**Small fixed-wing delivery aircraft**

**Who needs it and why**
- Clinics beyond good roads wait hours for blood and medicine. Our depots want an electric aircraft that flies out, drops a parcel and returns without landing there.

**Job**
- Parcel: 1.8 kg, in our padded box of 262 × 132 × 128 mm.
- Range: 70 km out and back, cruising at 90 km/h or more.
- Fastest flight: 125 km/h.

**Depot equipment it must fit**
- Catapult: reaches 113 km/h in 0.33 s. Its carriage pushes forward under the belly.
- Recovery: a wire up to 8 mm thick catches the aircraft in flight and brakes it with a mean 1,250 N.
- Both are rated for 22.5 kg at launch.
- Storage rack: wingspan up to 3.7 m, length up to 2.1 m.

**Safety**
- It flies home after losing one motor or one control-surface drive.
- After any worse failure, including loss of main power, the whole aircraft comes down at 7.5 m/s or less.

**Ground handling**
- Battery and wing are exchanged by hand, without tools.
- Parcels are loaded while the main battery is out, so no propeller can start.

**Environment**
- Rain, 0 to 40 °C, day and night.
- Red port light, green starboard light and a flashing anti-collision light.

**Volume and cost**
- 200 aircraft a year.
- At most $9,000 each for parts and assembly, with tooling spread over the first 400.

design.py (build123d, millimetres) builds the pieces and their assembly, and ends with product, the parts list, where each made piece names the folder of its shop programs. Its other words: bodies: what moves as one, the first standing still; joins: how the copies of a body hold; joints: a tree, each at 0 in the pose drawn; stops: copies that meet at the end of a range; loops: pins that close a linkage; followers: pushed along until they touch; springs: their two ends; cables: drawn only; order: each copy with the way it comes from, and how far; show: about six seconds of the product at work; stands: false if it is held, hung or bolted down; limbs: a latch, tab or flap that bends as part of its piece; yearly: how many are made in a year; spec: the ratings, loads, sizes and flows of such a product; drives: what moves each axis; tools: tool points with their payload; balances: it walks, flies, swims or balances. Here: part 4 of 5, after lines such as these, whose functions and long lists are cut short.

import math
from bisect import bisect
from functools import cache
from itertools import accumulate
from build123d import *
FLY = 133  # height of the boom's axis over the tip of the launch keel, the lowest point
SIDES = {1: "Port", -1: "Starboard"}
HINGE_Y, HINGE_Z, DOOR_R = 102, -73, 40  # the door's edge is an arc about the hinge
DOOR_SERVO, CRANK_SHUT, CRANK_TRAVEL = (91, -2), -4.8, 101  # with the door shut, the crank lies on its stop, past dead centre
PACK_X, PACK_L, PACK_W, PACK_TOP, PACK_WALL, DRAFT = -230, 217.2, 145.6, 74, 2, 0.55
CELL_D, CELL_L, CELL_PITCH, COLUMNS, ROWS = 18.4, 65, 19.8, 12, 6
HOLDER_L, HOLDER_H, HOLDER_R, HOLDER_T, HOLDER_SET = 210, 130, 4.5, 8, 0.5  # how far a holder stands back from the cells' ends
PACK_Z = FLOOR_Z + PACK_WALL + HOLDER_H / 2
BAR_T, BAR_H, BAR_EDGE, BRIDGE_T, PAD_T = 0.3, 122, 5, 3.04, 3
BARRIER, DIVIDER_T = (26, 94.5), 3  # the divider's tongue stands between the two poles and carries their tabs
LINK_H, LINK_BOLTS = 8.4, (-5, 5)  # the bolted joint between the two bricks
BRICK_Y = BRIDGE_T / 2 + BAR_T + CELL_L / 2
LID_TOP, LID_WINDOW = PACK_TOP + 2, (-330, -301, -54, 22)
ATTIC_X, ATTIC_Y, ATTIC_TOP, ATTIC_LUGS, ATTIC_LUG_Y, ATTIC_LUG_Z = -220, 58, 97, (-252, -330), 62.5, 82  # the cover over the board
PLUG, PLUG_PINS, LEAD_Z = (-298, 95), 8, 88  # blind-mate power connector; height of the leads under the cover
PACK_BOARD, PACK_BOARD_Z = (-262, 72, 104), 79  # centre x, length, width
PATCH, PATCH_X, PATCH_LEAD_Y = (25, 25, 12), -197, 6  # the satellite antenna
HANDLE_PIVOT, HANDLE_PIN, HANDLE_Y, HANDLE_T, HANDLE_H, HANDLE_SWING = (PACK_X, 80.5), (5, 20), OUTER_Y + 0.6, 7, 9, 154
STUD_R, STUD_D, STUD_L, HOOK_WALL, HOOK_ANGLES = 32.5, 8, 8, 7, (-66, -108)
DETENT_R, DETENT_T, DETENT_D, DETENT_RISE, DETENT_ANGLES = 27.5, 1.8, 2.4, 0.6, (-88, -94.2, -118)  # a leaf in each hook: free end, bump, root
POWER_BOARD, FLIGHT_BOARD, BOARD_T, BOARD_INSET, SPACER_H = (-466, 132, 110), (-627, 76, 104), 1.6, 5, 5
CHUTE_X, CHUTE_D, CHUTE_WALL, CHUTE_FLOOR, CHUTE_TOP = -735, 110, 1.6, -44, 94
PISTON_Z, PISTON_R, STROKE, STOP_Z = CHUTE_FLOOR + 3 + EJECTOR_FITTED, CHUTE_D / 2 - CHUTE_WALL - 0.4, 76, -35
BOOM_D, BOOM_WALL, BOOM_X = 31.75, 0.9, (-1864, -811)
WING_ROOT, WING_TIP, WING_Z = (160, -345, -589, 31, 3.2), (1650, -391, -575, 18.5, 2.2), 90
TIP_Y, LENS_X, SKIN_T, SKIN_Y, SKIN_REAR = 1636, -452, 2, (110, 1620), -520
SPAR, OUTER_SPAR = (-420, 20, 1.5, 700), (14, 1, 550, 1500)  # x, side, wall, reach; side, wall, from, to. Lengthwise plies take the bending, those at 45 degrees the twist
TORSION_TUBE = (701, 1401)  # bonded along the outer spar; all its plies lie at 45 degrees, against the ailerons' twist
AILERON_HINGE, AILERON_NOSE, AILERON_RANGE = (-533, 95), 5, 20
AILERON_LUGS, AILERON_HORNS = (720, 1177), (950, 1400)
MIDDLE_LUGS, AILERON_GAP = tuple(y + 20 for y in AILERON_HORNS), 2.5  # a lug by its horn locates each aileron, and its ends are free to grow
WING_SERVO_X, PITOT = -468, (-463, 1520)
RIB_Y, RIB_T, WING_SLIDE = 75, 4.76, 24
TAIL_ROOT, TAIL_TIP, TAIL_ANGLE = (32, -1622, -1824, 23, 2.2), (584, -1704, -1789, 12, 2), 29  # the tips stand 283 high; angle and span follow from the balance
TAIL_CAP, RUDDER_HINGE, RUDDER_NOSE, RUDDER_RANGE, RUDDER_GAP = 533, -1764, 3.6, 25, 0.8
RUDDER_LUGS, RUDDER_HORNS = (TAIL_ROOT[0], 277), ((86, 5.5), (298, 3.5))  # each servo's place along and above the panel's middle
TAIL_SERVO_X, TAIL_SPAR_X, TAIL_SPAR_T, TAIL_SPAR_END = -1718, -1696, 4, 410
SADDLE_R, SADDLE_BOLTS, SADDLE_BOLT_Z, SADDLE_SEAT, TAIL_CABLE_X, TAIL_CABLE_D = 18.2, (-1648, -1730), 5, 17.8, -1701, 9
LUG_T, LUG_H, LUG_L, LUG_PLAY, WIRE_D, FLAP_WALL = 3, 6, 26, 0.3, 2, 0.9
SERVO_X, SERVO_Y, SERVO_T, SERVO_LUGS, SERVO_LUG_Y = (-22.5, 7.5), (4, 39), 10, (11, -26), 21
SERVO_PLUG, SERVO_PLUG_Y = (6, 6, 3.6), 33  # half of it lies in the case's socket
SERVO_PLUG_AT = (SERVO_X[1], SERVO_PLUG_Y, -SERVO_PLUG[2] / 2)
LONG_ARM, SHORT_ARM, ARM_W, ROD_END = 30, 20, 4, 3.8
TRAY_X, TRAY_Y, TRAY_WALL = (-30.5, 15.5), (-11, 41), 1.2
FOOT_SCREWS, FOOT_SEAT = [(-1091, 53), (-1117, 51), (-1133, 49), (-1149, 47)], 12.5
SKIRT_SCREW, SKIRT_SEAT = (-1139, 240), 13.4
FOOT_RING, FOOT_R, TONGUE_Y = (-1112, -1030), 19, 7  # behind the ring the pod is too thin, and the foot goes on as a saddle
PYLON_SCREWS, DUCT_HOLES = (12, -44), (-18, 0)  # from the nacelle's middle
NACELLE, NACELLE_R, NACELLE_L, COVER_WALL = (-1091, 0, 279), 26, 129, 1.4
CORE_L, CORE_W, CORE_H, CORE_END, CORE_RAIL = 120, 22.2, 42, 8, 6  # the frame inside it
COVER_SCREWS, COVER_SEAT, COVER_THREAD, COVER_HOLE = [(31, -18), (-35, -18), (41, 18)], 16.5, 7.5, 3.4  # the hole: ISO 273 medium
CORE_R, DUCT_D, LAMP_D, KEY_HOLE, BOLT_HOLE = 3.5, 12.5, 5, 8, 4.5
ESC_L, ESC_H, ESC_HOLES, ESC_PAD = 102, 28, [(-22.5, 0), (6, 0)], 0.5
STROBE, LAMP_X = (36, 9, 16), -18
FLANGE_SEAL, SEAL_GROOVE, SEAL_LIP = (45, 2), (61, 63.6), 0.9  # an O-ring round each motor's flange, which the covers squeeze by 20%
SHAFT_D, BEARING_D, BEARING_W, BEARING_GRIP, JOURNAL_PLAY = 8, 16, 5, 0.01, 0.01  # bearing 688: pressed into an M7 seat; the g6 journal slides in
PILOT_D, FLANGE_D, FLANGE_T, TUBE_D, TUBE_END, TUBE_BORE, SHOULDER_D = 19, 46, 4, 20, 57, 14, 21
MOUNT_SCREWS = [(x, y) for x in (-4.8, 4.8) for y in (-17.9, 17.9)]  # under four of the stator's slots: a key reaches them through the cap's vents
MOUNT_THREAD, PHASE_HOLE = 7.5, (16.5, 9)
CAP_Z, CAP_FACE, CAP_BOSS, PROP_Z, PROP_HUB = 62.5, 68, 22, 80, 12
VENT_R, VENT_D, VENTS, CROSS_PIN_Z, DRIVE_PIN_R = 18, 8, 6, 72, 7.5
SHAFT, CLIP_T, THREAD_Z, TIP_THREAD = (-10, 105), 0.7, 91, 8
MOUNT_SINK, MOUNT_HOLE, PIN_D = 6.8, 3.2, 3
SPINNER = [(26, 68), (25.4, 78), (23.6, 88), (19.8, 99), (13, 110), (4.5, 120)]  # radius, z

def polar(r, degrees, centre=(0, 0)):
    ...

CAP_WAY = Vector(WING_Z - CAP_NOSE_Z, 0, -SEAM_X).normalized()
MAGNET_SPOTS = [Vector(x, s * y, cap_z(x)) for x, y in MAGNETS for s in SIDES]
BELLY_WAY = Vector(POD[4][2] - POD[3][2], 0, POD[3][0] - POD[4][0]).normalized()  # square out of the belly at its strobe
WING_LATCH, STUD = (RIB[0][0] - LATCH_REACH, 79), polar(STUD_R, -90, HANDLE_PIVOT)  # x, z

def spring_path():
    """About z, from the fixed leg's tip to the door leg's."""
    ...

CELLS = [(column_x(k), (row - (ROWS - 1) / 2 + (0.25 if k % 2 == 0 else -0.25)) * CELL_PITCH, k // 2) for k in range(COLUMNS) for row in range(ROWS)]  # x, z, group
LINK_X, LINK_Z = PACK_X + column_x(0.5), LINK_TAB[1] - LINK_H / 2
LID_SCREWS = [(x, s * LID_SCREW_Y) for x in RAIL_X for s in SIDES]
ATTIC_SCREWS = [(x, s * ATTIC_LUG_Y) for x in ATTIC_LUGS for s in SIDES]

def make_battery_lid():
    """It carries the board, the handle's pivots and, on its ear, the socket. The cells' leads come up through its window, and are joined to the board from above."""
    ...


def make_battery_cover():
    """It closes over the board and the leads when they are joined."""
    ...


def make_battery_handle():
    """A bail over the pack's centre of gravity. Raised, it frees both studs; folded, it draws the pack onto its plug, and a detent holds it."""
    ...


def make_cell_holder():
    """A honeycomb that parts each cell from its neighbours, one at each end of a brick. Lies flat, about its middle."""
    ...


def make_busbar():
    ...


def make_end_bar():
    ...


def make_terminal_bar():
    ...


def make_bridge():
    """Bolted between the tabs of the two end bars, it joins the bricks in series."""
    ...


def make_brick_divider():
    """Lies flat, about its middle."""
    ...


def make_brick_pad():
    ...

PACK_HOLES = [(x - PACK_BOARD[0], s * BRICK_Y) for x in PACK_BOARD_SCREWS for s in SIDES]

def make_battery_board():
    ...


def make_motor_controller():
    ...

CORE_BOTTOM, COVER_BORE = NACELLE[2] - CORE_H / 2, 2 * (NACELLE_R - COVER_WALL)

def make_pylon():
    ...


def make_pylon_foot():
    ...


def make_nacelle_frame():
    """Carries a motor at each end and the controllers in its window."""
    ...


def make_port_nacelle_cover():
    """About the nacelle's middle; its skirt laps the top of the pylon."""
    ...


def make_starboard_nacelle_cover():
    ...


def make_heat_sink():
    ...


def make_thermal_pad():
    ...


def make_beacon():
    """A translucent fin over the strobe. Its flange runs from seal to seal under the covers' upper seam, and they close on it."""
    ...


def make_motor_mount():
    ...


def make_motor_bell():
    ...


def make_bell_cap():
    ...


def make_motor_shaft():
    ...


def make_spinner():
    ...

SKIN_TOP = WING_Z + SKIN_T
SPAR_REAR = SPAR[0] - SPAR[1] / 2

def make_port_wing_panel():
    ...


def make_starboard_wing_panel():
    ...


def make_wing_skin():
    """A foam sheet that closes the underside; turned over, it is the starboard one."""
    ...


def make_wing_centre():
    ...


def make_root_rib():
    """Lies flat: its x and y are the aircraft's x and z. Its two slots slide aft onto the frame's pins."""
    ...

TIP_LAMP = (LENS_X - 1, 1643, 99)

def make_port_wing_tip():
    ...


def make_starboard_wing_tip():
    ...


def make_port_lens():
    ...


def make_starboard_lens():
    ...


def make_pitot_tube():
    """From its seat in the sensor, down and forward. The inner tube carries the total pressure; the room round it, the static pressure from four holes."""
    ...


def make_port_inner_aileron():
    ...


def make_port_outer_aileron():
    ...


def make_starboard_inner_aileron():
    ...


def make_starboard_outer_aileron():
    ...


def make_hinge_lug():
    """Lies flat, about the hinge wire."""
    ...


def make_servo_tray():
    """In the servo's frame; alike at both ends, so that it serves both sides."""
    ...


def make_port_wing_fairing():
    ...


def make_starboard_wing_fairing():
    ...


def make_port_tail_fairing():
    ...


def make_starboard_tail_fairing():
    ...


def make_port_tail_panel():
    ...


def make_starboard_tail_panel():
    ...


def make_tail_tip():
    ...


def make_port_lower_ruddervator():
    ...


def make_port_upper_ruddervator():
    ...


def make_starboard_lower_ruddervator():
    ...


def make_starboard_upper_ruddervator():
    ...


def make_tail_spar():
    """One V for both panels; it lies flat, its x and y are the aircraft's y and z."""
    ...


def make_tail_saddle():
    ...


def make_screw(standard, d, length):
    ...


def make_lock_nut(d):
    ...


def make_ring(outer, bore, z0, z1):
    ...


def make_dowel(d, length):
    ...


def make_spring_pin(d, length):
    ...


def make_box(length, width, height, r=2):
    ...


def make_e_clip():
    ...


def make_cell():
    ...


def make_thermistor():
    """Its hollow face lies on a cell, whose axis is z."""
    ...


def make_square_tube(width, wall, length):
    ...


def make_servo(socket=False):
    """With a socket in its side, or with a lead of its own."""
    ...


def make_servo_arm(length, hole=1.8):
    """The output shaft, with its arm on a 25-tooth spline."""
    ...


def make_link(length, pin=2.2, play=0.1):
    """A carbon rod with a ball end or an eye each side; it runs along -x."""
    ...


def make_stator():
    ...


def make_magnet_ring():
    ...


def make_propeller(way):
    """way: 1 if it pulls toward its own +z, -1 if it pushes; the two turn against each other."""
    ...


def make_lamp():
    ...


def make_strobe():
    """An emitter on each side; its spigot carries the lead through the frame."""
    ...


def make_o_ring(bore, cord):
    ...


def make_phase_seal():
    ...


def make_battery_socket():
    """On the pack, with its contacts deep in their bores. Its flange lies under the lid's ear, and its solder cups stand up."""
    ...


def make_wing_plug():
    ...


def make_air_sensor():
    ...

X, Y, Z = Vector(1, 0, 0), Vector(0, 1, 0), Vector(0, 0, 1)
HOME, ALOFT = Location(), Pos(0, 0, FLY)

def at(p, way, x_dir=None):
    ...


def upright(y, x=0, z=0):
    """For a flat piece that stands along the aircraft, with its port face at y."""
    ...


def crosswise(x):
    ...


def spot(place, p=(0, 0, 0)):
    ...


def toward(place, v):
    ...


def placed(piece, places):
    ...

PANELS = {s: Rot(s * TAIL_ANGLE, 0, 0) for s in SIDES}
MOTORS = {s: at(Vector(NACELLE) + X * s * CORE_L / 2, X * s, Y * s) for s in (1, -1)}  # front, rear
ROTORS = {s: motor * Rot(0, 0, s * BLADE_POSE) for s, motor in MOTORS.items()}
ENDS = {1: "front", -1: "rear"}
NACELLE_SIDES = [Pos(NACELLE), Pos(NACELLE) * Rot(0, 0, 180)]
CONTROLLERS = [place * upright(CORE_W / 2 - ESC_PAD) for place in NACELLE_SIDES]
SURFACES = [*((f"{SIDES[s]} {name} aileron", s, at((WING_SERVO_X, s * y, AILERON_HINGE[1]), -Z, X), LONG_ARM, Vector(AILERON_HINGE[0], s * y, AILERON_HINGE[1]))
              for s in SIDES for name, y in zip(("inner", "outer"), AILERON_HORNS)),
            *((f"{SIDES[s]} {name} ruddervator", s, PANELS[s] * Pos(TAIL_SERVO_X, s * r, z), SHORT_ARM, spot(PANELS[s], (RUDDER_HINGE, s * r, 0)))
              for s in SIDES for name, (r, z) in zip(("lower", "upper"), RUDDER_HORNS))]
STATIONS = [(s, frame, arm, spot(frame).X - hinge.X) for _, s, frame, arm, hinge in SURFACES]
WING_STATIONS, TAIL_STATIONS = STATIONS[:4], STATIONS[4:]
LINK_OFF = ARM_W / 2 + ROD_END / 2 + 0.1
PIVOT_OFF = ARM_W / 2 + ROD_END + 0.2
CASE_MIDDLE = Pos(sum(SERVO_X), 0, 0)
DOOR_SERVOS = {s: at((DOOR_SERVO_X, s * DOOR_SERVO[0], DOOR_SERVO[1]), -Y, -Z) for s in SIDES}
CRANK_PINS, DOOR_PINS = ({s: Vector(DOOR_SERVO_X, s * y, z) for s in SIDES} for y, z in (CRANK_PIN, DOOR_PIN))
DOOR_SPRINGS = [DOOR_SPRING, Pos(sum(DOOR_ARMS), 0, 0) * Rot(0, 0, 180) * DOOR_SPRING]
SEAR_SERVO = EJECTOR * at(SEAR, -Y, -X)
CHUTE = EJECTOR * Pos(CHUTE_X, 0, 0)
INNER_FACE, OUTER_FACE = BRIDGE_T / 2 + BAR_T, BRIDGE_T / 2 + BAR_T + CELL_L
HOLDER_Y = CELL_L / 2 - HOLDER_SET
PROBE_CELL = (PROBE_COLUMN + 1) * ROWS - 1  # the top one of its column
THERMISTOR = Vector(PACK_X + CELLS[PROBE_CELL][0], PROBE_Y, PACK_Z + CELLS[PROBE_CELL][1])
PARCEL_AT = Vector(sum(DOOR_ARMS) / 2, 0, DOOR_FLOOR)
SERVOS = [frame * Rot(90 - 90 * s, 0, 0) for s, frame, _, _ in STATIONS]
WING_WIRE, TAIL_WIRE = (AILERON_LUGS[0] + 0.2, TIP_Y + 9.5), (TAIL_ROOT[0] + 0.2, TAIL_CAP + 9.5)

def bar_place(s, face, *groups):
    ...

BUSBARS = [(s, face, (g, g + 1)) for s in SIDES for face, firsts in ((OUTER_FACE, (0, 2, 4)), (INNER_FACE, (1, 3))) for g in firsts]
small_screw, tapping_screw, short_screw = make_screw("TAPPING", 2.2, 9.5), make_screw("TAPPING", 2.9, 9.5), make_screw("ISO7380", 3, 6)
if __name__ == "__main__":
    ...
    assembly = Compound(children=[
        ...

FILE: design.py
        *placed(make_cell_holder(), [upright(s * BRICK_Y + y, PACK_X, PACK_Z) for s in SIDES for y in (HOLDER_Y, HOLDER_T - HOLDER_Y)]),  # Cell holder
        *placed(make_cell(), [at((PACK_X + x, s * BRICK_Y - (-1) ** g * CELL_L / 2, PACK_Z + z), Y * (-1) ** g) for s in SIDES for x, z, g in CELLS]),  # Cell
        *placed(make_busbar(), [bar_place(s, face, *groups) for s, face, groups in BUSBARS]),  # Busbar
        *placed(make_end_bar(), [bar_place(s, INNER_FACE, 0) for s in SIDES]),  # End bar
        *placed(make_terminal_bar(), [bar_place(s, INNER_FACE, 5) for s in SIDES]),  # Terminal bar
        *placed(make_bridge(), [upright(BRIDGE_T / 2, LINK_X, LINK_Z)]),  # Bridge
        *placed(make_screw("ISO7380", 3, 10), [at((LINK_X + x, INNER_FACE, LINK_Z), Y) for x in LINK_BOLTS]),  # Bridge screw
        *placed(make_lock_nut(3), [at((LINK_X + x, -INNER_FACE, LINK_Z), -Y) for x in LINK_BOLTS]),  # Bridge nut
        *placed(make_brick_divider(), [upright(DIVIDER_T / 2, PACK_X, PACK_Z)]),  # Brick divider
        *placed(make_brick_pad(), [upright(s * (OUTER_FACE + BAR_T) + PAD_T * (s > 0), PACK_X, PACK_Z) for s in SIDES]),  # Brick pad
        *placed(make_thermistor(), [at(THERMISTOR, -Y, X)]),  # Thermistor
        *placed(make_battery_board(), [Pos(PACK_BOARD[0], 0, PACK_BOARD_Z)]),  # Battery board
        *placed(make_screw("TAPPING", 2.9, 6.5), [Pos(PACK_BOARD[0] + x, y, PACK_BOARD_Z + BOARD_T) for x, y in PACK_HOLES]),  # Battery board screw
        *placed(make_battery_lid(), [HOME]),  # Battery lid
        *placed(make_battery_socket(), [Pos(*PLUG)]),  # Battery socket
        *placed(tapping_screw, [*(Pos(*p, LID_TOP) for p in LID_SCREWS), *(Pos(*p, ATTIC_LUG_Z + 2) for p in ATTIC_SCREWS)]),  # Lid screw
        *placed(make_battery_cover(), [HOME]),  # Battery cover
        *placed(make_box(*PATCH), [Pos(PATCH_X, 0, LID_TOP)]),  # Satellite antenna
        *placed(make_battery_handle(), [HOME]),  # Battery handle
        *placed(make_dowel(*HANDLE_PIN), [at((HANDLE_PIVOT[0], s * (HANDLE_Y + HANDLE_T), HANDLE_PIVOT[1]), Y * -s) for s in SIDES]),  # Handle pin

        *placed(make_pylon_foot(), [HOME]),  # Pylon foot
        *placed(make_ring(4, 3, -6, 0), [at((x, s * TONGUE_Y, z), Y * s) for s in SIDES for x, z in FOOT_SCREWS]),  # Foot insert
        *placed(make_pylon(), [HOME]),  # Pylon
        *placed(make_screw("ISO7380", 3, 10), [at((x, s * FOOT_SEAT, z), Y * s) for s in SIDES for x, z in FOOT_SCREWS]),  # Foot screw
        *placed(make_ring(5, 4, -8, 0), [Pos(NACELLE[0] + x, 0, CORE_BOTTOM) for x in PYLON_SCREWS]),  # Pylon insert
        *placed(make_nacelle_frame(), [Pos(NACELLE)]),  # Nacelle frame
        *placed(make_screw("ISO7380", 4, 12), [Pos(NACELLE[0] + x, 0, CORE_BOTTOM + CORE_RAIL) for x in PYLON_SCREWS]),  # Nacelle screw
        *placed(make_ring(DUCT_D - 0.05, DUCT_D - 1.5, 0, CORE_RAIL), [Pos(NACELLE[0] + x, 0, CORE_BOTTOM) for x in DUCT_HOLES]),  # Duct bush
        *placed(make_port_nacelle_cover(), [Pos(NACELLE)]),  # Port nacelle cover
        *placed(make_starboard_nacelle_cover(), [Pos(NACELLE)]),  # Starboard nacelle cover

        *placed(make_screw("ISO7380", 3, 12), [Pos(NACELLE) * at((x, s * COVER_SEAT, z), Y * s) for s in SIDES for x, z in COVER_SCREWS]),  # Cover screw
        *placed(small_screw, [at((SKIRT_SCREW[0], s * SKIRT_SEAT, SKIRT_SCREW[1]), Y * s) for s in SIDES]),  # Skirt screw
        *placed(make_heat_sink(), NACELLE_SIDES),  # Heat sink
        *placed(make_thermal_pad(), [place * upright(CORE_W / 2) for place in NACELLE_SIDES]),  # Thermal pad
        *placed(make_motor_controller(), CONTROLLERS),  # Motor controller
        *placed(short_screw, [place * Pos(*p, BOARD_T) for place in CONTROLLERS for p in ESC_HOLES]),  # Controller screw
        *placed(make_beacon(), [Pos(NACELLE)]),  # Beacon
        *placed(make_strobe(), [Pos(NACELLE) * Pos(LAMP_X, 0, CORE_H / 2)]),  # Strobe
        *placed(make_motor_mount(), MOTORS.values()),  # Motor mount
        *placed(make_screw("ISO10642", 3, 10), [motor * Pos(*p, FLANGE_T) for motor in MOTORS.values() for p in MOUNT_SCREWS]),  # Mount screw
        *placed(make_ring(BEARING_D, 11, 0, BEARING_W), [motor * Pos(0, 0, z) for motor in MOTORS.values() for z in (-CORE_END, TUBE_END - BEARING_W)]),  # Bearing outer ring
        *placed(make_ring(10.6, SHAFT_D, 0, BEARING_W), [motor * Pos(0, 0, z) for motor in MOTORS.values() for z in (-CORE_END, TUBE_END - BEARING_W)]),  # Bearing inner ring
        *placed(make_phase_seal(), [motor * Pos(PHASE_HOLE[0], 0, 0) for motor in MOTORS.values()]),  # Phase bush
        *placed(make_o_ring(FLANGE_D, FLANGE_SEAL[1]), [motor * Pos(0, 0, (sum(SEAL_GROOVE) - CORE_L) / 2) for motor in MOTORS.values()]),  # Flange seal
        *placed(make_stator(), MOTORS.values()),  # Stator
        *placed(make_magnet_ring(), ROTORS.values()),  # Magnet ring
        *placed(make_motor_bell(), ROTORS.values()),  # Motor bell
        *placed(make_bell_cap(), ROTORS.values()),  # Bell cap
        *placed(make_motor_shaft(), ROTORS.values()),  # Motor shaft
        *placed(make_e_clip(), [motor * Pos(0, 0, -CORE_END - CLIP_T) for motor in MOTORS.values()]),  # Shaft clip
        *placed(make_spring_pin(PIN_D, 20), [rotor * at((-10, 0, CROSS_PIN_Z), X) for rotor in ROTORS.values()]),  # Cross pin
        *placed(make_dowel(3, 12), [rotor * Pos(0, s * DRIVE_PIN_R, PROP_Z - 6) for rotor in ROTORS.values() for s in SIDES]),  # Drive pin
        *placed(make_propeller(1), [ROTORS[1]]),  # Front propeller
        *placed(make_propeller(-1), [ROTORS[-1]]),  # Rear propeller
        *placed(make_ring(16, 8.4, 0, 1.6), [rotor * Pos(0, 0, PROP_Z + PROP_HUB) for rotor in ROTORS.values()]),  # Propeller washer
        *placed(make_lock_nut(8), [rotor * Pos(0, 0, PROP_Z + PROP_HUB + 1.6) for rotor in ROTORS.values()]),  # Propeller nut
        *placed(make_spinner(), ROTORS.values()),  # Spinner
        *placed(make_screw("ISO7380", 3, 22), [rotor * Pos(0, 0, SPINNER[-1][1]) for rotor in ROTORS.values()]),  # Spinner screw

        *placed(make_wing_centre(), [HOME]),  # Wing centre
        *placed(make_port_wing_panel(), [HOME]),  # Port wing panel
        *placed(make_starboard_wing_panel(), [HOME]),  # Starboard wing panel
        *placed(make_wing_skin(), [Pos(0, 0, WING_Z), Pos(0, 0, SKIN_TOP) * Rot(180, 0, 0)]),  # Wing skin
        *placed(make_square_tube(*SPAR[1:3], 2 * SPAR[3]), [Pos(SPAR[0], -SPAR[3], SKIN_TOP)]),  # Centre spar
        *placed(make_square_tube(*OUTER_SPAR[:2], OUTER_SPAR[3] - OUTER_SPAR[2]), [Pos(SPAR_REAR - OUTER_SPAR[0] / 2, y, SKIN_TOP) for y in (OUTER_SPAR[2], -OUTER_SPAR[3])]),  # Outer spar
        *placed(make_square_tube(*OUTER_SPAR[:2], TORSION_TUBE[1] - TORSION_TUBE[0]), [Pos(SPAR_REAR + OUTER_SPAR[0] / 2, y, SKIN_TOP) for y in (TORSION_TUBE[0], -TORSION_TUBE[1])]),  # Torsion tube
        *placed(make_root_rib(), [upright(RIB_Y + RIB_T), upright(-RIB_Y)]),  # Root rib
        *placed(make_wing_plug(), [HOME]),  # Wing plug
        *placed(make_port_wing_tip(), [HOME]),  # Port wing tip
        *placed(make_starboard_wing_tip(), [HOME]),  # Starboard wing tip
        *placed(make_port_lens(), [HOME]),  # Port lens
        *placed(make_starboard_lens(), [HOME]),  # Starboard lens
        *placed(make_lamp(), [at((LENS_X, s * TIP_LAMP[1], TIP_LAMP[2]), X, Y) for s in SIDES]),  # Navigation lamp
        *placed(make_air_sensor(), [Pos(PITOT[0], s * PITOT[1], SKIN_TOP) for s in SIDES]),  # Airspeed sensor
        *placed(make_pitot_tube(), [Pos(PITOT[0], s * PITOT[1], SKIN_TOP + 4) for s in SIDES]),  # Pitot tube
        *placed(make_port_inner_aileron(), [HOME]),  # Port inner aileron
        *placed(make_port_outer_aileron(), [HOME]),  # Port outer aileron
        *placed(make_starboard_inner_aileron(), [HOME]),  # Starboard inner aileron
        *placed(make_starboard_outer_aileron(), [HOME]),  # Starboard outer aileron
        *placed(make_dowel(WIRE_D, WING_WIRE[1] - WING_WIRE[0]), [at((AILERON_HINGE[0], s * WING_WIRE[0], AILERON_HINGE[1]), Y * s) for s in SIDES]),  # Aileron wire
        *placed(make_servo(socket=True), SERVOS[:4]),  # Wing servo
        *placed(make_servo_arm(LONG_ARM), [frame * Rot(0, 0, 90 - 90 * s) for s, frame, _, _ in WING_STATIONS]),  # Wing servo arm
        *placed(make_link(WING_STATIONS[0][3]), [frame * Pos(0, -s * LINK_OFF, arm) for s, frame, arm, _ in WING_STATIONS]),  # Wing link
        *placed(make_port_wing_fairing(), [frame for _, frame, _, _ in WING_STATIONS[:2]]),  # Port wing fairing
        *placed(make_starboard_wing_fairing(), [frame for _, frame, _, _ in WING_STATIONS[2:]]),  # Starboard wing fairing

        *placed(make_tail_saddle(), [HOME]),  # Tail saddle
        *placed(make_screw("ISO4762", 3, 40), [at((x, -SADDLE_SEAT, SADDLE_BOLT_Z), -Y) for x in SADDLE_BOLTS]),  # Saddle bolt
        *placed(make_lock_nut(3), [at((x, SADDLE_SEAT, SADDLE_BOLT_Z), Y) for x in SADDLE_BOLTS]),  # Saddle nut
        *placed(make_ring(TAIL_CABLE_D - 0.05, TAIL_CABLE_D - 1.5, 0, 4), [Pos(TAIL_CABLE_X, 0, BOOM_D / 2 - 3)]),  # Tail bush
        *placed(make_tail_spar(), [crosswise(TAIL_SPAR_X)]),  # Tail spar
        *placed(make_port_tail_panel(), [PANELS[1]]),  # Port tail panel
        *placed(make_starboard_tail_panel(), [PANELS[-1]]),  # Starboard tail panel
        *placed(make_tail_tip(), [PANELS[1], Rot(180 - TAIL_ANGLE, 0, 0)]),  # Tail tip
        *placed(make_port_lower_ruddervator(), [PANELS[1]]),  # Port lower ruddervator
        *placed(make_port_upper_ruddervator(), [PANELS[1]]),  # Port upper ruddervator
        *placed(make_starboard_lower_ruddervator(), [PANELS[-1]]),  # Starboard lower ruddervator
        *placed(make_starboard_upper_ruddervator(), [PANELS[-1]]),  # Starboard upper ruddervator
        *placed(make_dowel(WIRE_D, TAIL_WIRE[1] - TAIL_WIRE[0]), [PANELS[s] * at((RUDDER_HINGE, s * TAIL_WIRE[0], 0), Y * s) for s in SIDES]),  # Ruddervator wire
        *placed(make_servo(socket=True), SERVOS[4:]),  # Tail servo
        *placed(make_servo_arm(SHORT_ARM), [frame * Rot(0, 0, 90 - 90 * s) for s, frame, _, _ in TAIL_STATIONS]),  # Tail servo arm
        *placed(make_link(TAIL_STATIONS[0][3]), [frame * Pos(0, -s * LINK_OFF, arm) for s, frame, arm, _ in TAIL_STATIONS]),  # Tail link
        *placed(make_port_tail_fairing(), [frame for _, frame, _, _ in TAIL_STATIONS[:2]]),  # Port tail fairing
        *placed(make_starboard_tail_fairing(), [frame for _, frame, _, _ in TAIL_STATIONS[2:]]),  # Starboard tail fairing

        *placed(make_hinge_lug(), [*(upright(s * y + LUG_T * (s > 0), *AILERON_HINGE) for s in SIDES for y in AILERON_LUGS),
                                   *(PANELS[s] * upright(s * r + LUG_T * (s > 0), RUDDER_HINGE) for s in SIDES for r in RUDDER_LUGS),
                                   *(upright(s * y + LUG_T * (s > 0), *AILERON_HINGE) for s in SIDES for y in MIDDLE_LUGS)]),  # Hinge lug
        *placed(make_box(*SERVO_PLUG, 0.5), [servo * Pos(SERVO_PLUG_AT) for servo in SERVOS]),  # Servo plug
        *placed(make_servo_tray(), [frame if s > 0 else frame * CASE_MIDDLE * Rot(0, 0, 180) for s, frame, _, _ in STATIONS]),  # Servo tray
        *placed(small_screw, [frame * Pos(x, s * SERVO_LUG_Y, SERVO_T / 2 + TRAY_WALL - 2) for s, frame, _, _ in STATIONS for x in SERVO_LUGS]),  # Servo screw
        *placed(small_screw, [frame * at((x, -s * PIVOT_OFF, arm), Y * -s) for s, frame, arm, reach in STATIONS for x in (0, -reach)]),  # Link pivot
    ])


# ================================================================ product

def copies(name, first, last=None):
    """Copies 1 to first, or first to last."""
    return [f"{name}-{k}" for k in (range(1, first + 1) if last is None else range(first, last + 1))]


def aloft(p):
    return [round(v, 3) for v in Vector(p) + Z * FLY]


def unit(v):
    return [round(c, 5) for c in Vector(v).normalized()]


def put(way, travel, *names):
    return {"put": [n for some in names for n in ([some] if isinstance(some, str) else some)], "from": unit(way), "travel": travel}


def group(name, first, *steps):
    return {"group": name, "steps": [{"put": [first]}, *steps]}


def join(kind, host, *names):
    return [[n, host, kind] for some in names for n in ([some] if isinstance(some, str) else some)]


def hinge(name, on, moves, p, axis, **more):
    return {"name": name, "type": "hinge", "on": on, "moves": moves, "at": aloft(p), "axis": unit(axis), **more}


def made(material, finish, *names, **more):
    return {name: {"folder": name.lower().replace(" ", "_"), "material": material, "finish": finish, **more} for name in names}


def bought(what, *names, **more):
    return {name: {"bought": what, **more} for name in names}


def handed(*names):
    return [f"{hand} {name}" for name in names for hand in SIDES.values()]


PAYLOAD = 1.8  # kg
WHITE, BLACK, RED = "#f2f2f2 plastic", "black plastic", "#c8372d plastic"
STAINLESS = {"material": "stainless steel 304", "finish": "stainless steel"}
CARBON = {"material": "carbon fibre", "finish": BLACK}
SPAR_PLIES = "60% unidirectional 0 degree plies and 40% 45 degree plies, roll-wrapped"
SERVO = "thin wing servo 30 x 10 x 35, 8.4 V 1.5 A, 1.06 N m, 120 degrees of travel, steel gears 300:1, ball bearings, magnetic sensor, sealed"
NYLON_ARM, METAL_ARM = {"material": "PA6-GF30", "finish": BLACK, "grams": 3}, {"material": "aluminium 7075-T6", "finish": "#20242c anodised aluminium", "grams": 4}
RELEASE_SERVO = "low-profile servo 40 x 20 x 26, 4.8 to 8.4 V, 3 A and 2 N m at 6 V, steel gears, ball bearings, sealed"
MOTOR = "frameless brushless outrunner motor 43 x 25, 12 slots 14 poles, 190 rpm/V, 44 V 1500 W"

pieces = {
    **made("phenolic laminate", "#26282b plastic", "Side plate", "Nose bulkhead", "Main bulkhead", "Wing bulkhead", "Bay bulkhead", "Front boom bulkhead", "Rear boom bulkhead", "Battery floor", "Deck", "Door backing", "Boom gusset",
           "Brick divider"),
    **made("phenolic laminate", WHITE, "Tail spar", "Hinge lug"),
    **made("foam", WHITE, *handed("shell", "door", "wing panel", "tail panel"), "Battery cap", "Wing centre"), **made("foam", RED, "Wing skin"),  # polystyrene bead foam
    **made("foam", "grey plastic", "Brick pad", "Parcel bumper", "Hatch seal"), **made("ABS", WHITE, "Bay liner"),
    **made("PA12", WHITE, *handed("nacelle cover", "inner aileron", "outer aileron", "lower ruddervator", "upper ruddervator", "tail fairing"),
           "Pylon", "Pylon foot", "Spinner", "Tail saddle", "Tail tip", "Hook plug", "Parachute hatch", "Servo tray"),
    **made("PA12", "#f4e2e0 plastic", *handed("wing tip", "wing fairing")),
    **made("PA12", "#3c3f44 plastic", "Latch", "Socket shelf", "Door bracket", "Door servo foot", "Parachute tube", "Piston", "Battery handle"),
    **made("PA12 V0", "#3c3f44 plastic", "Battery lid", "Battery cover"),
    **made("PC-ABS V0", "#3c3f44 plastic", "Battery case", "Cell holder"),
    **made("resin", "#ff4a3a plastic", "Port lens"), **made("resin", "#7dffc8 plastic", "Starboard lens"), **made("PA12", "#f1ebe2 plastic", "Beacon"),
    **made("aluminium 7075-T6", "#f0281e anodised aluminium", "Launch keel"), **made("aluminium 7075-T6", "#8c6e50 anodised aluminium", "Hook"), **made("aluminium 7075-T6", "#f2f2f2 paint", "Boom"),
    **made("aluminium 7075-T6", "aluminium", "Root rib", "Wing pin", "Door arm", "Bridle lug"),
    **made("aluminium 6061-T6", "aluminium", "Boom collar", "Nacelle frame", "Motor mount"),
    **made("aluminium 6061-T6", "#e4e4e4 paint", "Bell cap"), **made("aluminium 6063-T6", "#e4e4e4 paint", "Motor bell"), **made("aluminium 6063-T6", "aluminium", "Heat sink"),
    **made("stainless steel 303", "stainless steel", "Motor shaft", threads=[{"male": True, "d": SHAFT_D, "pitch": 1.25, "from": [0, 0, THREAD_Z], "to": [0, 0, SHAFT[1]]}]),
    **made("stainless steel 303", "stainless steel", "Sear pin"),
    **made("stainless spring steel 301", "stainless steel", "Door spring"), **made("spring steel", "blackened steel", "Ejector spring"),
    **made("steel DC01", "bright steel", "Busbar"), **made("copper", "copper", "End bar", "Terminal bar", "Bridge"), **made("silicone", "grey plastic", "Thermal pad"),
    **made("FR4", "green plastic", "Power board", "Flight board", "Battery board", "Motor controller"),
    **bought("ISO10642 M4x10", "Keel screw"), **bought("ISO10642 M3x10", "Mount screw"), **bought("ISO7380 M4x12", "Wing pin screw", "Nacelle screw"), **bought("ORING {}x{}".format(*FLANGE_SEAL), "Flange seal"),
    **bought("ISO7380 M3x6", "Controller screw"), **bought("ISO7380 M3x8", "Collar screw", "Crank pivot"), **bought("ISO7380 M3x14", "Board screw", "Door pivot", "Socket screw"),
    **bought("ISO7380 M4x10", "Stud screw"), **bought("ISO7380 M4x14", "Bridle bolt"), **bought("ISO10511 M4", "Bridle nut"), **bought("ISO4762 M3x6", "Piston stop"),
    **bought("ISO7380 M3x10", "Foot screw", "Bridge screw"), **bought("ISO7380 M3x12", "Cover screw", finish="blackened steel"),
    **bought("ISO7380 M3x22", "Spinner screw", finish="blackened steel"), **bought("ISO4762 M3x40", "Saddle bolt", finish="blackened steel"), **bought("ISO4762 M2x16", "Door servo screw"),
    **bought("TAPPING 2.9x9.5", "Side screw", "Tube screw", "Lid screw", "Release servo screw"), **bought("TAPPING 2.9x6.5", "Battery board screw"), **bought("TAPPING 2.9x16", "Plug screw"), **bought("ISO4762 M3x8", "Crank stop"),
    **bought("TAPPING 2.2x9.5", "Servo screw", "Link pivot"), **bought("TAPPING 2.2x9.5", "Skirt screw", finish="blackened steel"),
    **bought("ISO10511 M2", "Door servo nut"), **bought("ISO10511 M3", "Socket nut", "Board nut", "Saddle nut", "Bridge nut", "Crank stop nut", "Door pivot nut"),
    **bought("ISO7040 M8", "Propeller nut"), **bought("ISO7089 M8", "Propeller washer"),
    **bought("ISO2338 6x32", "Hook pin", finish="#f2f2f2 paint"), **bought("ISO2338 4x40", "Door pin"), **bought("ISO2338 4x10", "Spring peg"), **bought("ISO2338 5x20", "Handle pin"), **bought("ISO2338 3x12", "Drive pin"),
    **bought("slotted spring pin ISO 8752, 3 x 20", "Cross pin", grams=0.7, **STAINLESS), **bought("slotted spring pin ISO 8752, 3 x 36", "Boom pin", grams=1.3, **STAINLESS),
    **bought("round stainless spacer 8 x 8, tapped M4", "Battery stud", grams=2.4, threads=[{"male": False, "d": 4, "pitch": 0.7, "from": [0, 0, 0], "to": [0, 0, STUD_L]}], **STAINLESS),
    **bought("soft rubber grommet 11 x 6 for a hole of 8, with eyelet", "Grommet", material="rubber EPDM", finish="black rubber", grams=0.8),
    **bought("INSERT M3x6", "Foot insert", "Piston insert"), **bought("INSERT M4x8", "Pylon insert"), **bought("DIN6799 6", "Shaft clip"), **bought("MAGNET 8x4", "Cap magnet"),
    **bought("BEARING 688", "Bearing outer ring", "Bearing inner ring"), **bought("lithium-ion cell 18650, 18.4 x 65 at most, 3.6 V 2.5 Ah 20 A, sleeved nickel-plated steel can", "Cell", material="steel DC01", finish="#3f8f5f plastic", grams=48),
    **bought("sealed locking toggle switch 60 V 3 A, IP67, bushing M6 x 0.75", "Arming switch", grams=5, threads=[{"male": True, "d": 6, "pitch": 0.75, "from": [0, 0, -3], "to": [0, 0, 5]}], **STAINLESS),
    **bought("panel nut M6 x 0.75", "Switch nut", grams=0.5, threads=[{"male": False, "d": 6, "pitch": 0.75, "from": [0, 0, 0], "to": [0, 0, 2]}], **STAINLESS),
    **bought("sealed push button 12 mm, IP67, 24 V 2 A", "Door button", material="PA6", finish=WHITE, grams=4),
    **bought("potted anti-collision LED strobe module 36 x 9 x 16, 8 V 1 A, one flash of 1000 lm a second", "Strobe", material="PC", finish="clear", grams=8),
    **bought("potted anti-collision LED strobe module 36 x 20 x 6, 8 V 1 A, one flash of 1000 lm a second from its face", "Belly strobe", material="PC", finish="clear", grams=6),
    **bought("LED 5", "Navigation lamp"), **bought("NTC thermistor 10k in a potted probe 8 x 4 x 20", "Thermistor", material="PA6", finish=BLACK, grams=1.2),
    **bought(MOTOR, "Stator", material="copper", finish="copper", grams=175), **bought(MOTOR, "Magnet ring", material="steel C45", finish="nickel", grams=83),
    **bought("four-blade tractor propeller 13.5 x 11, carbon-filled nylon", "Front propeller", material="PA6-GF30", finish=BLACK, grams=52),
    **bought("four-blade pusher propeller 13.5 x 11, carbon-filled nylon", "Rear propeller", material="PA6-GF30", finish=BLACK, grams=52),
    **{name: {"bought": f"{SERVO}, {use}", "material": "aluminium 6061-T6", "finish": "#20242c paint", "grams": 26}
       for use, name in (("aileron", "Wing servo"), ("tail", "Tail servo"), ("door", "Door servo"))},
    **bought(RELEASE_SERVO, "Release servo", material="aluminium 6061-T6", finish="#20242c paint", grams=56), **bought(RELEASE_SERVO, "Sear", **METAL_ARM),
    **bought(f"{SERVO}, aileron", "Wing servo arm", **NYLON_ARM), **bought(f"{SERVO}, tail", "Tail servo arm", **NYLON_ARM),
    **bought(f"{SERVO}, door", "Door crank", threads=[{"male": False, "d": 3, "pitch": 0.5, "from": [0, -ARM_W / 2, SHORT_ARM], "to": [0, ARM_W / 2, SHORT_ARM]}], **METAL_ARM),
    **bought("carbon pushrod with two ball ends, 65 long", "Wing link", grams=2, **CARBON), **bought("carbon pushrod with two ball ends, 46 long", "Tail link", grams=2, **CARBON),
    **bought("carbon pushrod with two threaded eyes of 4 and lock nuts, adjustable from 79 to 83 long", "Door link", grams=3, **CARBON), **bought("stainless spacer sleeve 4 x 3.1 x 4", "Pivot sleeve", grams=0.2, **STAINLESS),
    **bought(f"square carbon tube 20 x 20 x 1.5 with {SPAR_PLIES}, 1400 long", "Centre spar", grams=240, **CARBON),
    **bought(f"square carbon tube 14 x 14 x 1 with {SPAR_PLIES}, 950 long", "Outer spar", grams=76, **CARBON), **bought("square carbon tube 14 x 14 x 1 with 45 degree plies, 700 long", "Torsion tube", grams=56, **CARBON),
    **bought("carbon rod 2 x 925", "Aileron wire", grams=4.5, **CARBON), **bought("carbon rod 2 x 510", "Ruddervator wire", grams=2.5, **CARBON),
    **bought("blind-mate power plug, sealed when mated, 2 poles 60 V 90 A with signal contacts", "Battery plug", material="PA6-GF30 V0", finish="yellow plastic", grams=20),
    **bought("blind-mate power socket, touch-proof, sealed when mated, 2 poles 60 V 90 A with signal contacts", "Battery socket", material="PA6-GF30 V0", finish="yellow plastic", grams=18),
    **bought("blind-mate signal plug, sealed when mated, 25 poles 5 A", "Wing plug", material="PBT-GF30", finish=BLACK, grams=18),
    **bought("blind-mate signal socket, sealed when mated, 25 poles 5 A", "Wing socket", material="PBT-GF30", finish=BLACK, grams=10),
    **bought("sealed servo plug, 4 poles 3 A", "Servo plug", material="PBT-GF30", finish=BLACK, grams=0.4),
    **bought("differential pressure sensor module 5 V, CAN, with a total and a static port", "Airspeed sensor", material="ABS", finish=BLACK, grams=5),
    **bought("pitot-static probe 3 x 28 x 30, L-shaped", "Pitot tube", grams=2, **STAINLESS),
    **bought("active dual-band GNSS patch antenna 25 x 25 x 12, 3.3 V", "Satellite antenna", material="PBT-GF30", finish="#c9b79c plastic", grams=24),
    **bought("cellular modem module 5 V 3 W", "Modem", material="aluminium 6061-T6", finish="aluminium", grams=35),
    **bought("adhesive cellular antenna 90 x 12", "Antenna", material="PET", finish=BLACK, grams=4),
    **bought("lithium iron phosphate pack 6.4 V 700 mAh with protection and thermistor", "Backup battery", material="PVC", finish="blue plastic", grams=48),
    **bought("nylon cable bush 12.5 x 11 x 6", "Duct bush", material="PA6", finish=BLACK, grams=0.2), **bought("nylon cable bush 9 x 7.5 x 4", "Tail bush", material="PA6", finish=BLACK, grams=0.1),
    **bought("silicone cable seal 9 x 4 for three leads of 2.6", "Phase bush", material="silicone", finish="black rubber", grams=0.2),
    **bought("nylon cable bush 30 x 27 x 8", "Boom bush", material="PA6", finish=BLACK, grams=1.2),
    **bought("nylon spacer 7 x 3.2 x 5", "Board spacer", material="PA6", finish="white plastic", grams=0.2),
    **bought("annular parachute 2.1 m of light ripstop in its deployment bag, 6.6 m/s with 21 kg", "Parachute", material="fabric", finish="orange plastic", grams=240),
    **bought("padded parcel box with paper parachute", "Parcel", material="card", finish="#c0281e paint", grams=1000 * PAYLOAD, prop=True),
}

bodies = {"airframe": [], "ejector": ["Piston-1", "Sear pin-1", *copies("Piston insert", 2), *copies("Piston stop", 2), "Parachute-1", "Parachute hatch-1", "Hatch seal-1"], "sear": ["Sear-1"], "parcel": ["Parcel-1"],
          "cap": ["Battery cap-1", *copies("Cap magnet", 5, 8)], "handle": ["Battery handle-1"]}
joints, loops, drives, joins, springs, stops = [], [], [], [], [], []
SERVO_DRIVE = {"rated": 0.5, "peak": 1.06, "speed": 400, "brake": False}

for k, (s, end) in enumerate(ENDS.items(), 1):
    bodies[f"{end} rotor"] = [*(f"{name}-{k}" for name in ("Motor shaft", "Magnet ring", "Motor bell", "Bell cap", "Shaft clip", "Cross pin", "Propeller washer", "Propeller nut", "Spinner", "Spinner screw")),
                              f"{end.title()} propeller-1", *copies("Bearing inner ring", 2 * k - 1, 2 * k), *copies("Drive pin", 2 * k - 1, 2 * k)]
    joints.append(hinge(f"{end} propeller", "airframe", f"{end} rotor", spot(MOTORS[s], (0, 0, 25)), X * s))
    drives.append({"joint": f"{end} propeller", "by": [f"Stator-{k}", f"Magnet ring-{k}"], "rated": 1.2, "peak": 1.75, "speed": 48000, "brake": False})
    joins += [*join("press", f"Motor mount-{k}", copies("Bearing outer ring", 2 * k - 1, 2 * k)), *join("glue", f"Motor mount-{k}", f"Stator-{k}", f"Phase bush-{k}"),
              *join("glue", f"Motor shaft-{k}", f"Bell cap-{k}"), *join("snap", f"Motor shaft-{k}", f"Shaft clip-{k}"),
              *join("press", f"Bell cap-{k}", f"Motor bell-{k}", f"Cross pin-{k}", copies("Drive pin", 2 * k - 1, 2 * k)), *join("glue", f"Motor bell-{k}", f"Magnet ring-{k}")]

for k, (piece, s, frame, arm, point) in enumerate(SURFACES, 1):
    name, kind, j, axis = piece.lower(), "Wing" if k <= 4 else "Tail", (k - 1) % 4 + 1, toward(frame, Y)
    pin, horn = (spot(frame, (x, -s * LINK_OFF, arm)) for x in (0, -STATIONS[k - 1][3]))
    swing = AILERON_RANGE if kind == "Wing" else RUDDER_RANGE
    bodies |= {name: [f"{piece}-1", f"Link pivot-{2 * k}"], f"{name} arm": [f"{kind} servo arm-{j}", f"Link pivot-{2 * k - 1}"], f"{name} link": [f"{kind} link-{j}"]}
    joints += [hinge(name, "airframe", name, point, axis, range=[-swing, swing]), hinge(f"{name} servo", "airframe", f"{name} arm", spot(frame, (0, s * 6, 0)), axis),
               hinge(f"{name} link", name, f"{name} link", horn, axis)]
    loops.append({"between": [f"{name} link", f"{name} arm"], "at": aloft(pin), "axis": unit(axis)})
    drives.append({"joint": name, "by": [f"{kind} servo-{j}", f"{kind} servo arm-{j}"], **SERVO_DRIVE})

for k, (s, hand) in enumerate(SIDES.items(), 1):
    name = f"{hand.lower()} door"
    arms = copies("Door arm", 2 * k - 1, 2 * k)
    joins += [*join("glue", f"{hand} door-1", f"Door backing-{k}", arms), *join("glue", f"Door backing-{k}", arms), *join("glue", f"Door arm-{k + 1}", f"Spring peg-{k}")]
    bodies |= {name: [f"{hand} door-1", f"Door backing-{k}", *arms, f"Spring peg-{k}", f"Door pivot-{k}", f"Door pivot nut-{k}", f"Pivot sleeve-{2 * k}"],
               f"{name} crank": [f"Door crank-{k}", f"Crank pivot-{k}", f"Pivot sleeve-{2 * k - 1}"], f"{name} link": [f"Door link-{k}"]}
    joints += [hinge(name, "airframe", name, (PARCEL_AT.X, s * HINGE_Y, HINGE_Z), X * s),
               hinge(f"{name} crank", "airframe", f"{name} crank", spot(DOOR_SERVOS[s], (0, 6, 0)), X * -s, range=[0, CRANK_TRAVEL]),
               hinge(f"{name} link", f"{name} crank", f"{name} link", CRANK_PINS[s] - X * LINK_OFF, X)]
    loops.append({"between": [f"{name} link", name], "at": aloft(DOOR_PINS[s] - X * LINK_OFF), "axis": unit(X)})
    drives.append({"joint": f"{name} crank", "by": [f"Door servo-{k}", f"Door crank-{k}"], **SERVO_DRIVE})  # shut, the stop bears the parcel; opening, the servo brakes 0.65 N m at most
    stops.append({"joint": f"{name} crank", "at": 0, "between": [f"Door crank-{k}", f"Crank stop-{k}"]})
    legs = spring_path()
    springs.append({"copy": f"Door spring-{k}", "from": ["airframe", aloft(spot(DOOR_SPRINGS[k - 1], legs[0] @ 0))], "to": [name, aloft(spot(DOOR_SPRINGS[k - 1], legs[-1] @ 1))]})

DOORS_OPEN = {f"{hand.lower()} door crank": CRANK_TRAVEL for hand in SIDES.values()}
SEAR_DRAWN = 50
joints += [hinge("parachute release", "airframe", "sear", spot(SEAR_SERVO, (0, 6, 0)), toward(SEAR_SERVO, -Y), range=[0, SEAR_DRAWN]),
           {"name": "ejector", "type": "slide", "on": "airframe", "moves": "ejector", "at": aloft(spot(CHUTE, Z * PISTON_Z)), "axis": unit(-Z), "range": [0, STROKE],
            "after": {"parachute release": SEAR_DRAWN}, "holds_by": ["Sear pin-1", "Sear-1"]},
           {"name": "cap", "type": "slide", "on": "airframe", "moves": "cap", "at": aloft(MAGNET_SPOTS[0]), "axis": unit(Z), "range": [0, 120], "loose": True, "holds_by": ["Cap magnet-5", "Cap magnet-1"]},
           hinge("battery handle", "airframe", "handle", (HANDLE_PIVOT[0], 0, HANDLE_PIVOT[1]), -Y, range=[0, HANDLE_SWING], holds_by=["Battery handle-1", "Battery stud-1"]),
           {"name": "drop", "type": "slide", "on": "airframe", "moves": "parcel", "at": aloft(PARCEL_AT), "axis": unit(-Z), "range": [0, 300], "after": DOORS_OPEN, "loose": True,
            "holds_by": "load"}]
drives.append({"joint": "parachute release", "by": ["Release servo-1", "Sear-1"], "rated": 0.9, "peak": 1.9, "speed": 400, "brake": False})  # on the backup battery
stops += [{"joint": "ejector", "at": STROKE, "between": ["Piston stop-1", "Parachute tube-1"]}, {"joint": "battery handle", "at": 0, "between": ["Battery handle-1", "Battery lid-1"]},
          {"joint": "battery handle", "at": HANDLE_SWING, "between": ["Battery handle-1", "Battery cover-1"]}]
springs.append({"copy": "Ejector spring-1", "from": ["airframe", aloft(spot(CHUTE, Z * (CHUTE_FLOOR + 3)))], "to": ["ejector", aloft(spot(CHUTE, Z * PISTON_Z))]})

limbs, followers = [], []
for k, (s, hand) in enumerate(SIDES.items(), 1):  # the leaf in each of the handle's hooks rides over its stud
    name, (x, z), (y0, y1) = f"{hand.lower()} detent", polar(DETENT_R, DETENT_ANGLES[2] + 2, HANDLE_PIVOT), sorted((s * (HANDLE_Y - 1), s * (HANDLE_Y + HANDLE_T + 1)))
    limbs.append({"name": name, "of": "Battery handle-1", "box": [[x, y0, STUD[1] + 3], [STUD[0] + 0.3, y1, STUD[1] + 9.1]], "at": aloft((x, s * HANDLE_Y, z)), "axis": unit(-Y), "range": [0, 4]})
    followers.append({"joint": name, "between": [name, f"Battery stud-{k}"], "toward": -1})

CROSS_PLATES = ["Nose bulkhead-1", "Main bulkhead-1", "Wing bulkhead-1", "Bay bulkhead-1", "Front boom bulkhead-1", "Rear boom bulkhead-1", "Battery floor-1", "Deck-1"]

CELL_COUNT = COLUMNS * ROWS


def cells(s, groups):
    return [f"Cell-{k + CELL_COUNT * (s < 0)}" for k, (_, _, g) in enumerate(CELLS, 1) if g in groups]


def wing_lugs(k):
    return [*copies("Hinge lug", 2 * k - 1, 2 * k), *copies("Hinge lug", 2 * k + 7, 2 * k + 8)]


# Machine screws without a lock nut are set in threadlocker. Structure is bonded with epoxy; the stators' compound lets go when heated.
joins += [*join("glue", "Side plate-1", CROSS_PLATES, "Port shell-1"), *join("glue", "Side plate-2", CROSS_PLATES, "Starboard shell-1", "Antenna-1"),
          *join("glue", "Port shell-1", "Starboard shell-1", "Cap magnet-1", "Cap magnet-3", "Door button-1", "Belly strobe-1"), *join("glue", "Starboard shell-1", "Cap magnet-2", "Cap magnet-4"),
          *join("glue", "Battery cap-1", copies("Cap magnet", 5, 8)),
          *join("glue", "Deck-1", "Modem-1", "Backup battery-1"), *join("glue", "Deck-1", "Bay liner-1"),
          *join("glue", "Main bulkhead-1", "Parcel bumper-1"), *join("glue", "Bay bulkhead-1", "Parcel bumper-2"),
          *(j for k in (1, 2) for j in join("glue", f"Boom gusset-{k}", f"Side plate-{k}", CROSS_PLATES[4:6])),
          *join("glue", "Boom-1", copies("Boom collar", 2), "Pylon foot-1", "Hook plug-1", "Tail saddle-1", "Boom bush-1", "Tail bush-1"), *join("press", "Hook-1", "Hook pin-1"), *join("glue", "Hook plug-1", "Hook-1"),
          *join("press", "Boom-1", copies("Boom pin", 2)),
          *([f"Door pin-{pin}", f"Door bracket-{k}", "glue"] for k, pin in enumerate((1, 2, 1, 3, 4, 3), 1)),
          *join("press", "Pylon foot-1", copies("Foot insert", 8)), *join("press", "Pylon-1", copies("Pylon insert", 2)), *join("glue", "Nacelle frame-1", "Strobe-1", copies("Duct bush", 2)),
          *join("glue", "Piston-1", "Sear pin-1"), *join("press", "Piston-1", copies("Piston insert", 2)),
          *join("glue", "Parachute hatch-1", "Parachute-1", "Hatch seal-1"), *join("glue", "Piston-1", "Parachute-1"),
          *(j for k, (s, _, groups) in enumerate(BUSBARS, 1) for j in join("weld", f"Busbar-{k}", cells(s, groups))),
          *(j for k, s in enumerate(SIDES, 1) for j in join("weld", f"End bar-{k}", cells(s, [0])) + join("weld", f"Terminal bar-{k}", cells(s, [5]))),
          *join("glue", "Battery case-1", copies("Cell holder", 4)), *join("glue", "Battery lid-1", "Battery socket-1", "Satellite antenna-1", copies("Handle pin", 2)),
          *join("glue", f"Cell-{CELL_COUNT + PROBE_CELL + 1}", "Thermistor-1"), *join("rests", "Battery floor-1", "Battery case-1"),
          *join("glue", "Brick divider-1", copies("Terminal bar", 2)), *join("glue", "Busbar-2", "Brick pad-1"), *join("glue", "Busbar-7", "Brick pad-2"),
          *join("snap", "Root rib-1", "Latch-1"), *join("snap", "Root rib-2", "Latch-2"), *([f"Servo plug-{k}", f"{'Wing' if k <= 4 else 'Tail'} servo-{(k - 1) % 4 + 1}", "press"] for k in range(1, 9)),
          *join("glue", "Centre spar-1", "Wing centre-1", copies("Root rib", 2), copies("Outer spar", 2)), *join("glue", "Wing centre-1", "Wing plug-1"), *join("glue", "Tail saddle-1", "Tail spar-1")]
for k, hand in enumerate(SIDES.values(), 1):
    joins += [*join("glue", f"{hand} wing panel-1", "Wing centre-1", "Centre spar-1", f"Outer spar-{k}", f"Torsion tube-{k}", f"Wing skin-{k}", f"{hand} wing tip-1", f"{hand} lens-1", f"Airspeed sensor-{k}",
                    wing_lugs(k), copies("Servo tray", 2 * k - 1, 2 * k)), *join("glue", f"Outer spar-{k}", f"Torsion tube-{k}"),
              *join("glue", f"{hand} wing tip-1", f"{hand} lens-1", f"Navigation lamp-{k}"), *join("glue", f"Airspeed sensor-{k}", f"Pitot tube-{k}"),
              *join("glue", f"{hand} tail panel-1", "Tail spar-1", "Tail saddle-1", f"Tail tip-{k}", copies("Hinge lug", 2 * k + 3, 2 * k + 4), copies("Servo tray", 2 * k + 3, 2 * k + 4)),
              *join("glue", f"Hinge lug-{2 * k - 1}", f"Aileron wire-{k}"), *join("glue", f"Hinge lug-{2 * k + 3}", f"Ruddervator wire-{k}")]


def side_plate_steps(k, s):
    pair, screws = (2 * k - 1, 2 * k), copies("Side screw", *((1, 10) if s > 0 else (11, 18)))
    return group(f"side {k}", f"Side plate-{k}",
                 put(Y * s, 25, f"Latch-{k}", f"Battery stud-{k}", copies("Door bracket", 3 * k - 2, 3 * k - 1), f"Door servo foot-{k}", ["Socket shelf-1"] * (s > 0)),
                 put(Y * -s, 20, screws[:-2], f"Stud screw-{k}", f"Boom gusset-{k}", f"Bridle lug-{k}"), put(Y * -s, 20, copies("Bridle bolt", *pair)),
                 put(Y * s, 15, f"Crank stop-{k}", copies("Bridle nut", *pair)), put(Y * -s, 10, f"Crank stop nut-{k}"),
                 put(Y * s, 25, f"Door servo-{k}", f"Door crank-{k}"), put(Y * s, 25, copies("Door servo screw", *pair)), put(Y * -s, 15, copies("Door servo nut", *pair)),
                 put(X * s, 20, f"Door spring-{k}"), put(Y * s, 25, f"Door bracket-{3 * k}"), put(Y * -s, 20, screws[-2:]))


def door_steps(k, s):
    return [group(f"door {k}", f"{SIDES[s]} door-1", put(Z, 15, copies("Door arm", 2 * k - 1, 2 * k)), put(Y * -s, 70, f"Door backing-{k}"), put(X * -s, 15, f"Spring peg-{k}")),
            put(Y * s, 140, f"@door {k}"), put(-X, 55, f"Door pin-{2 * k - 1}"), put(X, 45, f"Door pin-{2 * k}"),
            put(Y * s, 25, f"Door link-{k}"), put(-X, 25, copies("Pivot sleeve", 2 * k - 1, 2 * k)), put(-X, 35, f"Crank pivot-{k}", f"Door pivot-{k}"), put(X, 5, f"Door pivot nut-{k}")]


def servo_steps(k):
    """Tray, servo and plug of station k."""
    out, kind, j = toward(STATIONS[k - 1][1], Z), "Wing" if k <= 4 else "Tail", (k - 1) % 4 + 1
    return [put(out, 25, f"Servo tray-{k}"), put(out, 25, f"{kind} servo-{j}", f"{kind} servo arm-{j}"),
            {"put": [f"Servo plug-{k}"], "path": [[SERVO_PLUG[0] / 2 + 0.3, 0, 0], [round(v, 3) for v in out * 20]]}]


def linkage_steps(k):
    """Link and fairing of station k."""
    (s, frame, _, _), kind, j = STATIONS[k - 1], "Wing" if k <= 4 else "Tail", (k - 1) % 4 + 1
    out, beside = toward(frame, Z), toward(frame, Y * -s)
    return [put(beside, 10, f"{kind} link-{j}"), put(beside, 15, copies("Link pivot", 2 * k - 1, 2 * k)),
            put(out, 45, f"{SIDES[s]} {kind.lower()} fairing-{(k - 1) % 2 + 1}"), put(out, 15, copies("Servo screw", 2 * k - 1, 2 * k))]


def wing_steps(k, s):
    hand = SIDES[s]
    return [put(-Z, 25, f"Outer spar-{k}", f"Airspeed sensor-{k}", wing_lugs(k)), put(-Z, 25, f"Torsion tube-{k}"), put(-Z, 15, f"Wing skin-{k}"), put(-Z, 15, f"Pitot tube-{k}"),
            *servo_steps(2 * k - 1), *servo_steps(2 * k), put(-X, 40, f"{hand} inner aileron-1", f"{hand} outer aileron-1"), put(Y * s, 930, f"Aileron wire-{k}"),
            group(f"tip {k}", f"{hand} wing tip-1", put(X, 15, f"Navigation lamp-{k}"), put(X, 20, f"{hand} lens-1")), put(Y * s, 20, f"@tip {k}"),
            *linkage_steps(2 * k - 1), *linkage_steps(2 * k)]


def tail_steps(k, s):
    hand, span = SIDES[s], toward(PANELS[s], Y * s)
    return [group(f"tail {k}", f"{hand} tail panel-1", put(toward(PANELS[s], Z), 25, copies("Hinge lug", 2 * k + 3, 2 * k + 4)), *servo_steps(2 * k + 3), *servo_steps(2 * k + 4),
                  put(-X, 40, f"{hand} lower ruddervator-1", f"{hand} upper ruddervator-1"), put(span, 515, f"Ruddervator wire-{k}"), put(span, 20, f"Tail tip-{k}"),
                  *linkage_steps(2 * k + 4), *linkage_steps(2 * k + 3)),
            put(span, 400, f"@tail {k}")]


def motor_steps(k, s):
    """The motor goes on and comes off as a unit; its four screws are captive under the stator."""
    out, pair = X * s, (2 * k - 1, 2 * k)
    return [group(f"rotor {k}", f"Motor shaft-{k}", put(out, 50, f"Bell cap-{k}"), put(toward(ROTORS[s], X), 30, f"Cross pin-{k}"), put(out, 15, copies("Drive pin", *pair)),
                  put(-out, 85, f"Motor bell-{k}"), put(-out, 70, f"Magnet ring-{k}")),
            group(f"motor {k}", f"Motor mount-{k}", put(out, 8, f"Phase bush-{k}"), put(out, 8, f"Flange seal-{k}"), put(-out, 12, f"Bearing outer ring-{pair[0]}", f"Bearing inner ring-{pair[0]}"),
                  put(out, 12, f"Bearing outer ring-{pair[1]}", f"Bearing inner ring-{pair[1]}"), put(out, 20, copies("Mount screw", 4 * k - 3, 4 * k)), put(out, 60, f"Stator-{k}"),
                  put(out, 80, f"@rotor {k}"), put(Y * -s, 25, f"Shaft clip-{k}")),
            put(out, 25, f"@motor {k}")]


def controller_steps(k, s):
    """The supply leads are bolted on with the controller beside the frame, and the phases from outside when it is in. The cover then clamps the heat sink."""
    return [group(f"controller {k}", f"Heat sink-{k}", put(Y * -s, 10, f"Thermal pad-{k}"), put(Y * -s, 10, f"Motor controller-{k}"), put(Y * -s, 12, copies("Controller screw", 2 * k - 1, 2 * k))),
            put(Y * s, 35, f"@controller {k}"), put(Y * s, 35, f"{SIDES[s]} nacelle cover-1"), put(Y * s, 20, copies("Cover screw", 3 * k - 2, 3 * k), f"Skirt screw-{k}")]


def propeller_steps(k, s):
    return [put(X * s, 35, f"{name}-{j}") for name, j in ((f"{ENDS[s].title()} propeller", 1), ("Propeller washer", k), ("Propeller nut", k), ("Spinner", k), ("Spinner screw", k))]


def brick_steps(k, s):
    return group(f"brick {k}", f"Cell holder-{2 * k - 1}", put(-Y, 15, cells(s, range(6))), put(-Y, 15, f"Cell holder-{2 * k}"),
                 put(Y * s, 10, copies("Busbar", 5 * k - 4, 5 * k - 2)),
                 put(Y * -s, 10, copies("Busbar", 5 * k - 1, 5 * k), f"End bar-{k}", f"Terminal bar-{k}"), put(Y * s, 10, f"Brick pad-{k}"))


def for_both(steps):
    return [step for k, s in enumerate(SIDES, 1) for step in steps(k, s)]


order = [
    side_plate_steps(1, 1), {"put": ["@side 1"]},
    group("floor", "Battery floor-1", put(-Z, 15, "Launch keel-1"), put(Z, 15, copies("Keel screw", 4)), put(-X, 15, "Main bulkhead-1"), put(-X, 10, "Parcel bumper-1")),
    group("wing socket", "Wing socket-1", put(Y, 15, "Grommet-3"), put(-Y, 15, "Grommet-4")), group("plug", "Battery plug-1", put(-X, 15, "Grommet-1"), put(X, 15, "Grommet-2")),
    group("wing seat", "Wing bulkhead-1", put(X, 20, "@wing socket"), put(X, 15, copies("Socket screw", 2)), put(-X, 10, copies("Socket nut", 2))),
    *(group(f"collar {k}", plate, put(X, 30, f"Boom collar-{k}"), put(-X, 12, copies("Collar screw", 4 * k - 3, 4 * k))) for k, plate in enumerate(CROSS_PLATES[4:6], 1)),
    group("avionics", "Deck-1", put(Z, 15, copies("Board spacer", 8), "Modem-1", "Backup battery-1"), put(Z, 15, "Power board-1", "Flight board-1"),
          put(Z, 20, copies("Board screw", 8)), put(-Z, 10, copies("Board nut", 8))),
    group("hatch", "Parachute hatch-1", put(Z, 10, "Hatch seal-1")),
    group("piston", "Piston-1", put(-Z, 60, "Sear pin-1"), put(Y, 10, "Piston insert-1"), put(-Y, 10, "Piston insert-2")),
    group("ejector", "Parachute tube-1", put(-Z, 140, "Ejector spring-1"), put(-Z, 155, "@piston"), put(-Y, 70, "Release servo-1", "Sear-1"), put(Z, 35, copies("Release servo screw", 4)),
          put(Y, 15, "Piston stop-1"), put(-Y, 15, "Piston stop-2"), put(-Z, 115, "Parachute-1"), put(-Z, 15, "@hatch"),
          put(X, 15, "Bay bulkhead-1"), put(X, 15, copies("Tube screw", 4), "Parcel bumper-2")),
    *(put(-Y, 170, name) for name in ("Nose bulkhead-1", "@floor", "@avionics", "@wing seat", "@ejector", "@collar 1", "@collar 2")),
    side_plate_steps(2, -1), put(-Y, 40, "@side 2"), put(Z, 35, copies("Wing pin", 2)), put(Y, 20, copies("Wing pin screw", 2)), put(-Y, 20, copies("Wing pin screw", 3, 4), "Antenna-1"),
    put(Z, 30, "@plug"), put(Z, 20, copies("Plug screw", 2)), put(-Z, 25, "Arming switch-1"), put(Z, 20, "Switch nut-1"),
    put(-Z, 130, "Bay liner-1"), put(-Z, 150, "Parcel-1"), *for_both(door_steps),  # in service the parcel goes in by the doors, which the button opens and locks without the pack
    group("foot", "Pylon foot-1", put(Y, 10, copies("Foot insert", 4)), put(-Y, 10, copies("Foot insert", 5, 8))),
    group("hook", "Hook plug-1", put(-X, 70, "Hook-1")),
    group("boom", "Boom-1", put(X, 360, "@foot"), put(Y, 40, "Boom pin-1"), put(-X, 260, "Tail saddle-1"), put(-X, 50, "@hook"), put(Y, 35, "Hook pin-1"), put(-Y, 45, copies("Saddle bolt", 2)),
          put(Y, 10, copies("Saddle nut", 2)), put(X, 15, "Boom bush-1"), put(Z, 25, "Tail bush-1"), put(Z, 40, "Tail spar-1"), *for_both(tail_steps)),
    put(-X, 140, "@boom"), put(Y, 40, "Boom pin-2"),
    group("pylon", "Pylon-1", put(Z, 12, copies("Pylon insert", 2)), put(Z, 20, "Nacelle frame-1"), put(Z, 10, copies("Duct bush", 2)), put(Z, 55, copies("Nacelle screw", 2)), *for_both(motor_steps),
          put(Z, 15, "Strobe-1"), put(Z, 25, "Beacon-1"), *for_both(controller_steps), *for_both(propeller_steps)),
    put(Z, 60, "@pylon"), put(Y, 15, copies("Foot screw", 4)), put(-Y, 15, copies("Foot screw", 5, 8)),
    *(step for k, (s, hand) in enumerate(SIDES.items(), 1) for step in (group(f"shell {k}", f"{hand} shell-1", put(CAP_WAY, 10, f"Cap magnet-{k}", f"Cap magnet-{k + 2}")), put(Y * s, 170, f"@shell {k}"))),
    put(Y, 25, "Door button-1"), put(BELLY_WAY, 15, "Belly strobe-1"),
    group("spar", "Centre spar-1", put(Y, 640, "Root rib-1"), put(-Y, 640, "Root rib-2")),
    group("wing", "Wing centre-1", put(Y, 20, "Port wing panel-1"), put(-Y, 20, "Starboard wing panel-1"), put(-Z, 35, "@spar"), put(-Z, 25, "Wing plug-1"), *for_both(wing_steps)),
    {"put": ["@wing"], "path": [[WING_SLIDE, 0, 0], [0, 0, 90]]},
    brick_steps(1, 1), brick_steps(2, -1),
    group("bricks", "@brick 1", put(-Y, 10, "Bridge-1", "Brick divider-1"), put(-Y, 20, "@brick 2"), put(Y, 15, copies("Bridge screw", 2)), put(-Y, 15, copies("Bridge nut", 2)),
          put(Z, 10, "Thermistor-1")),
    group("lid", "Battery lid-1", put(-Z, 25, "Battery socket-1"), put(Z, 15, "Satellite antenna-1")),
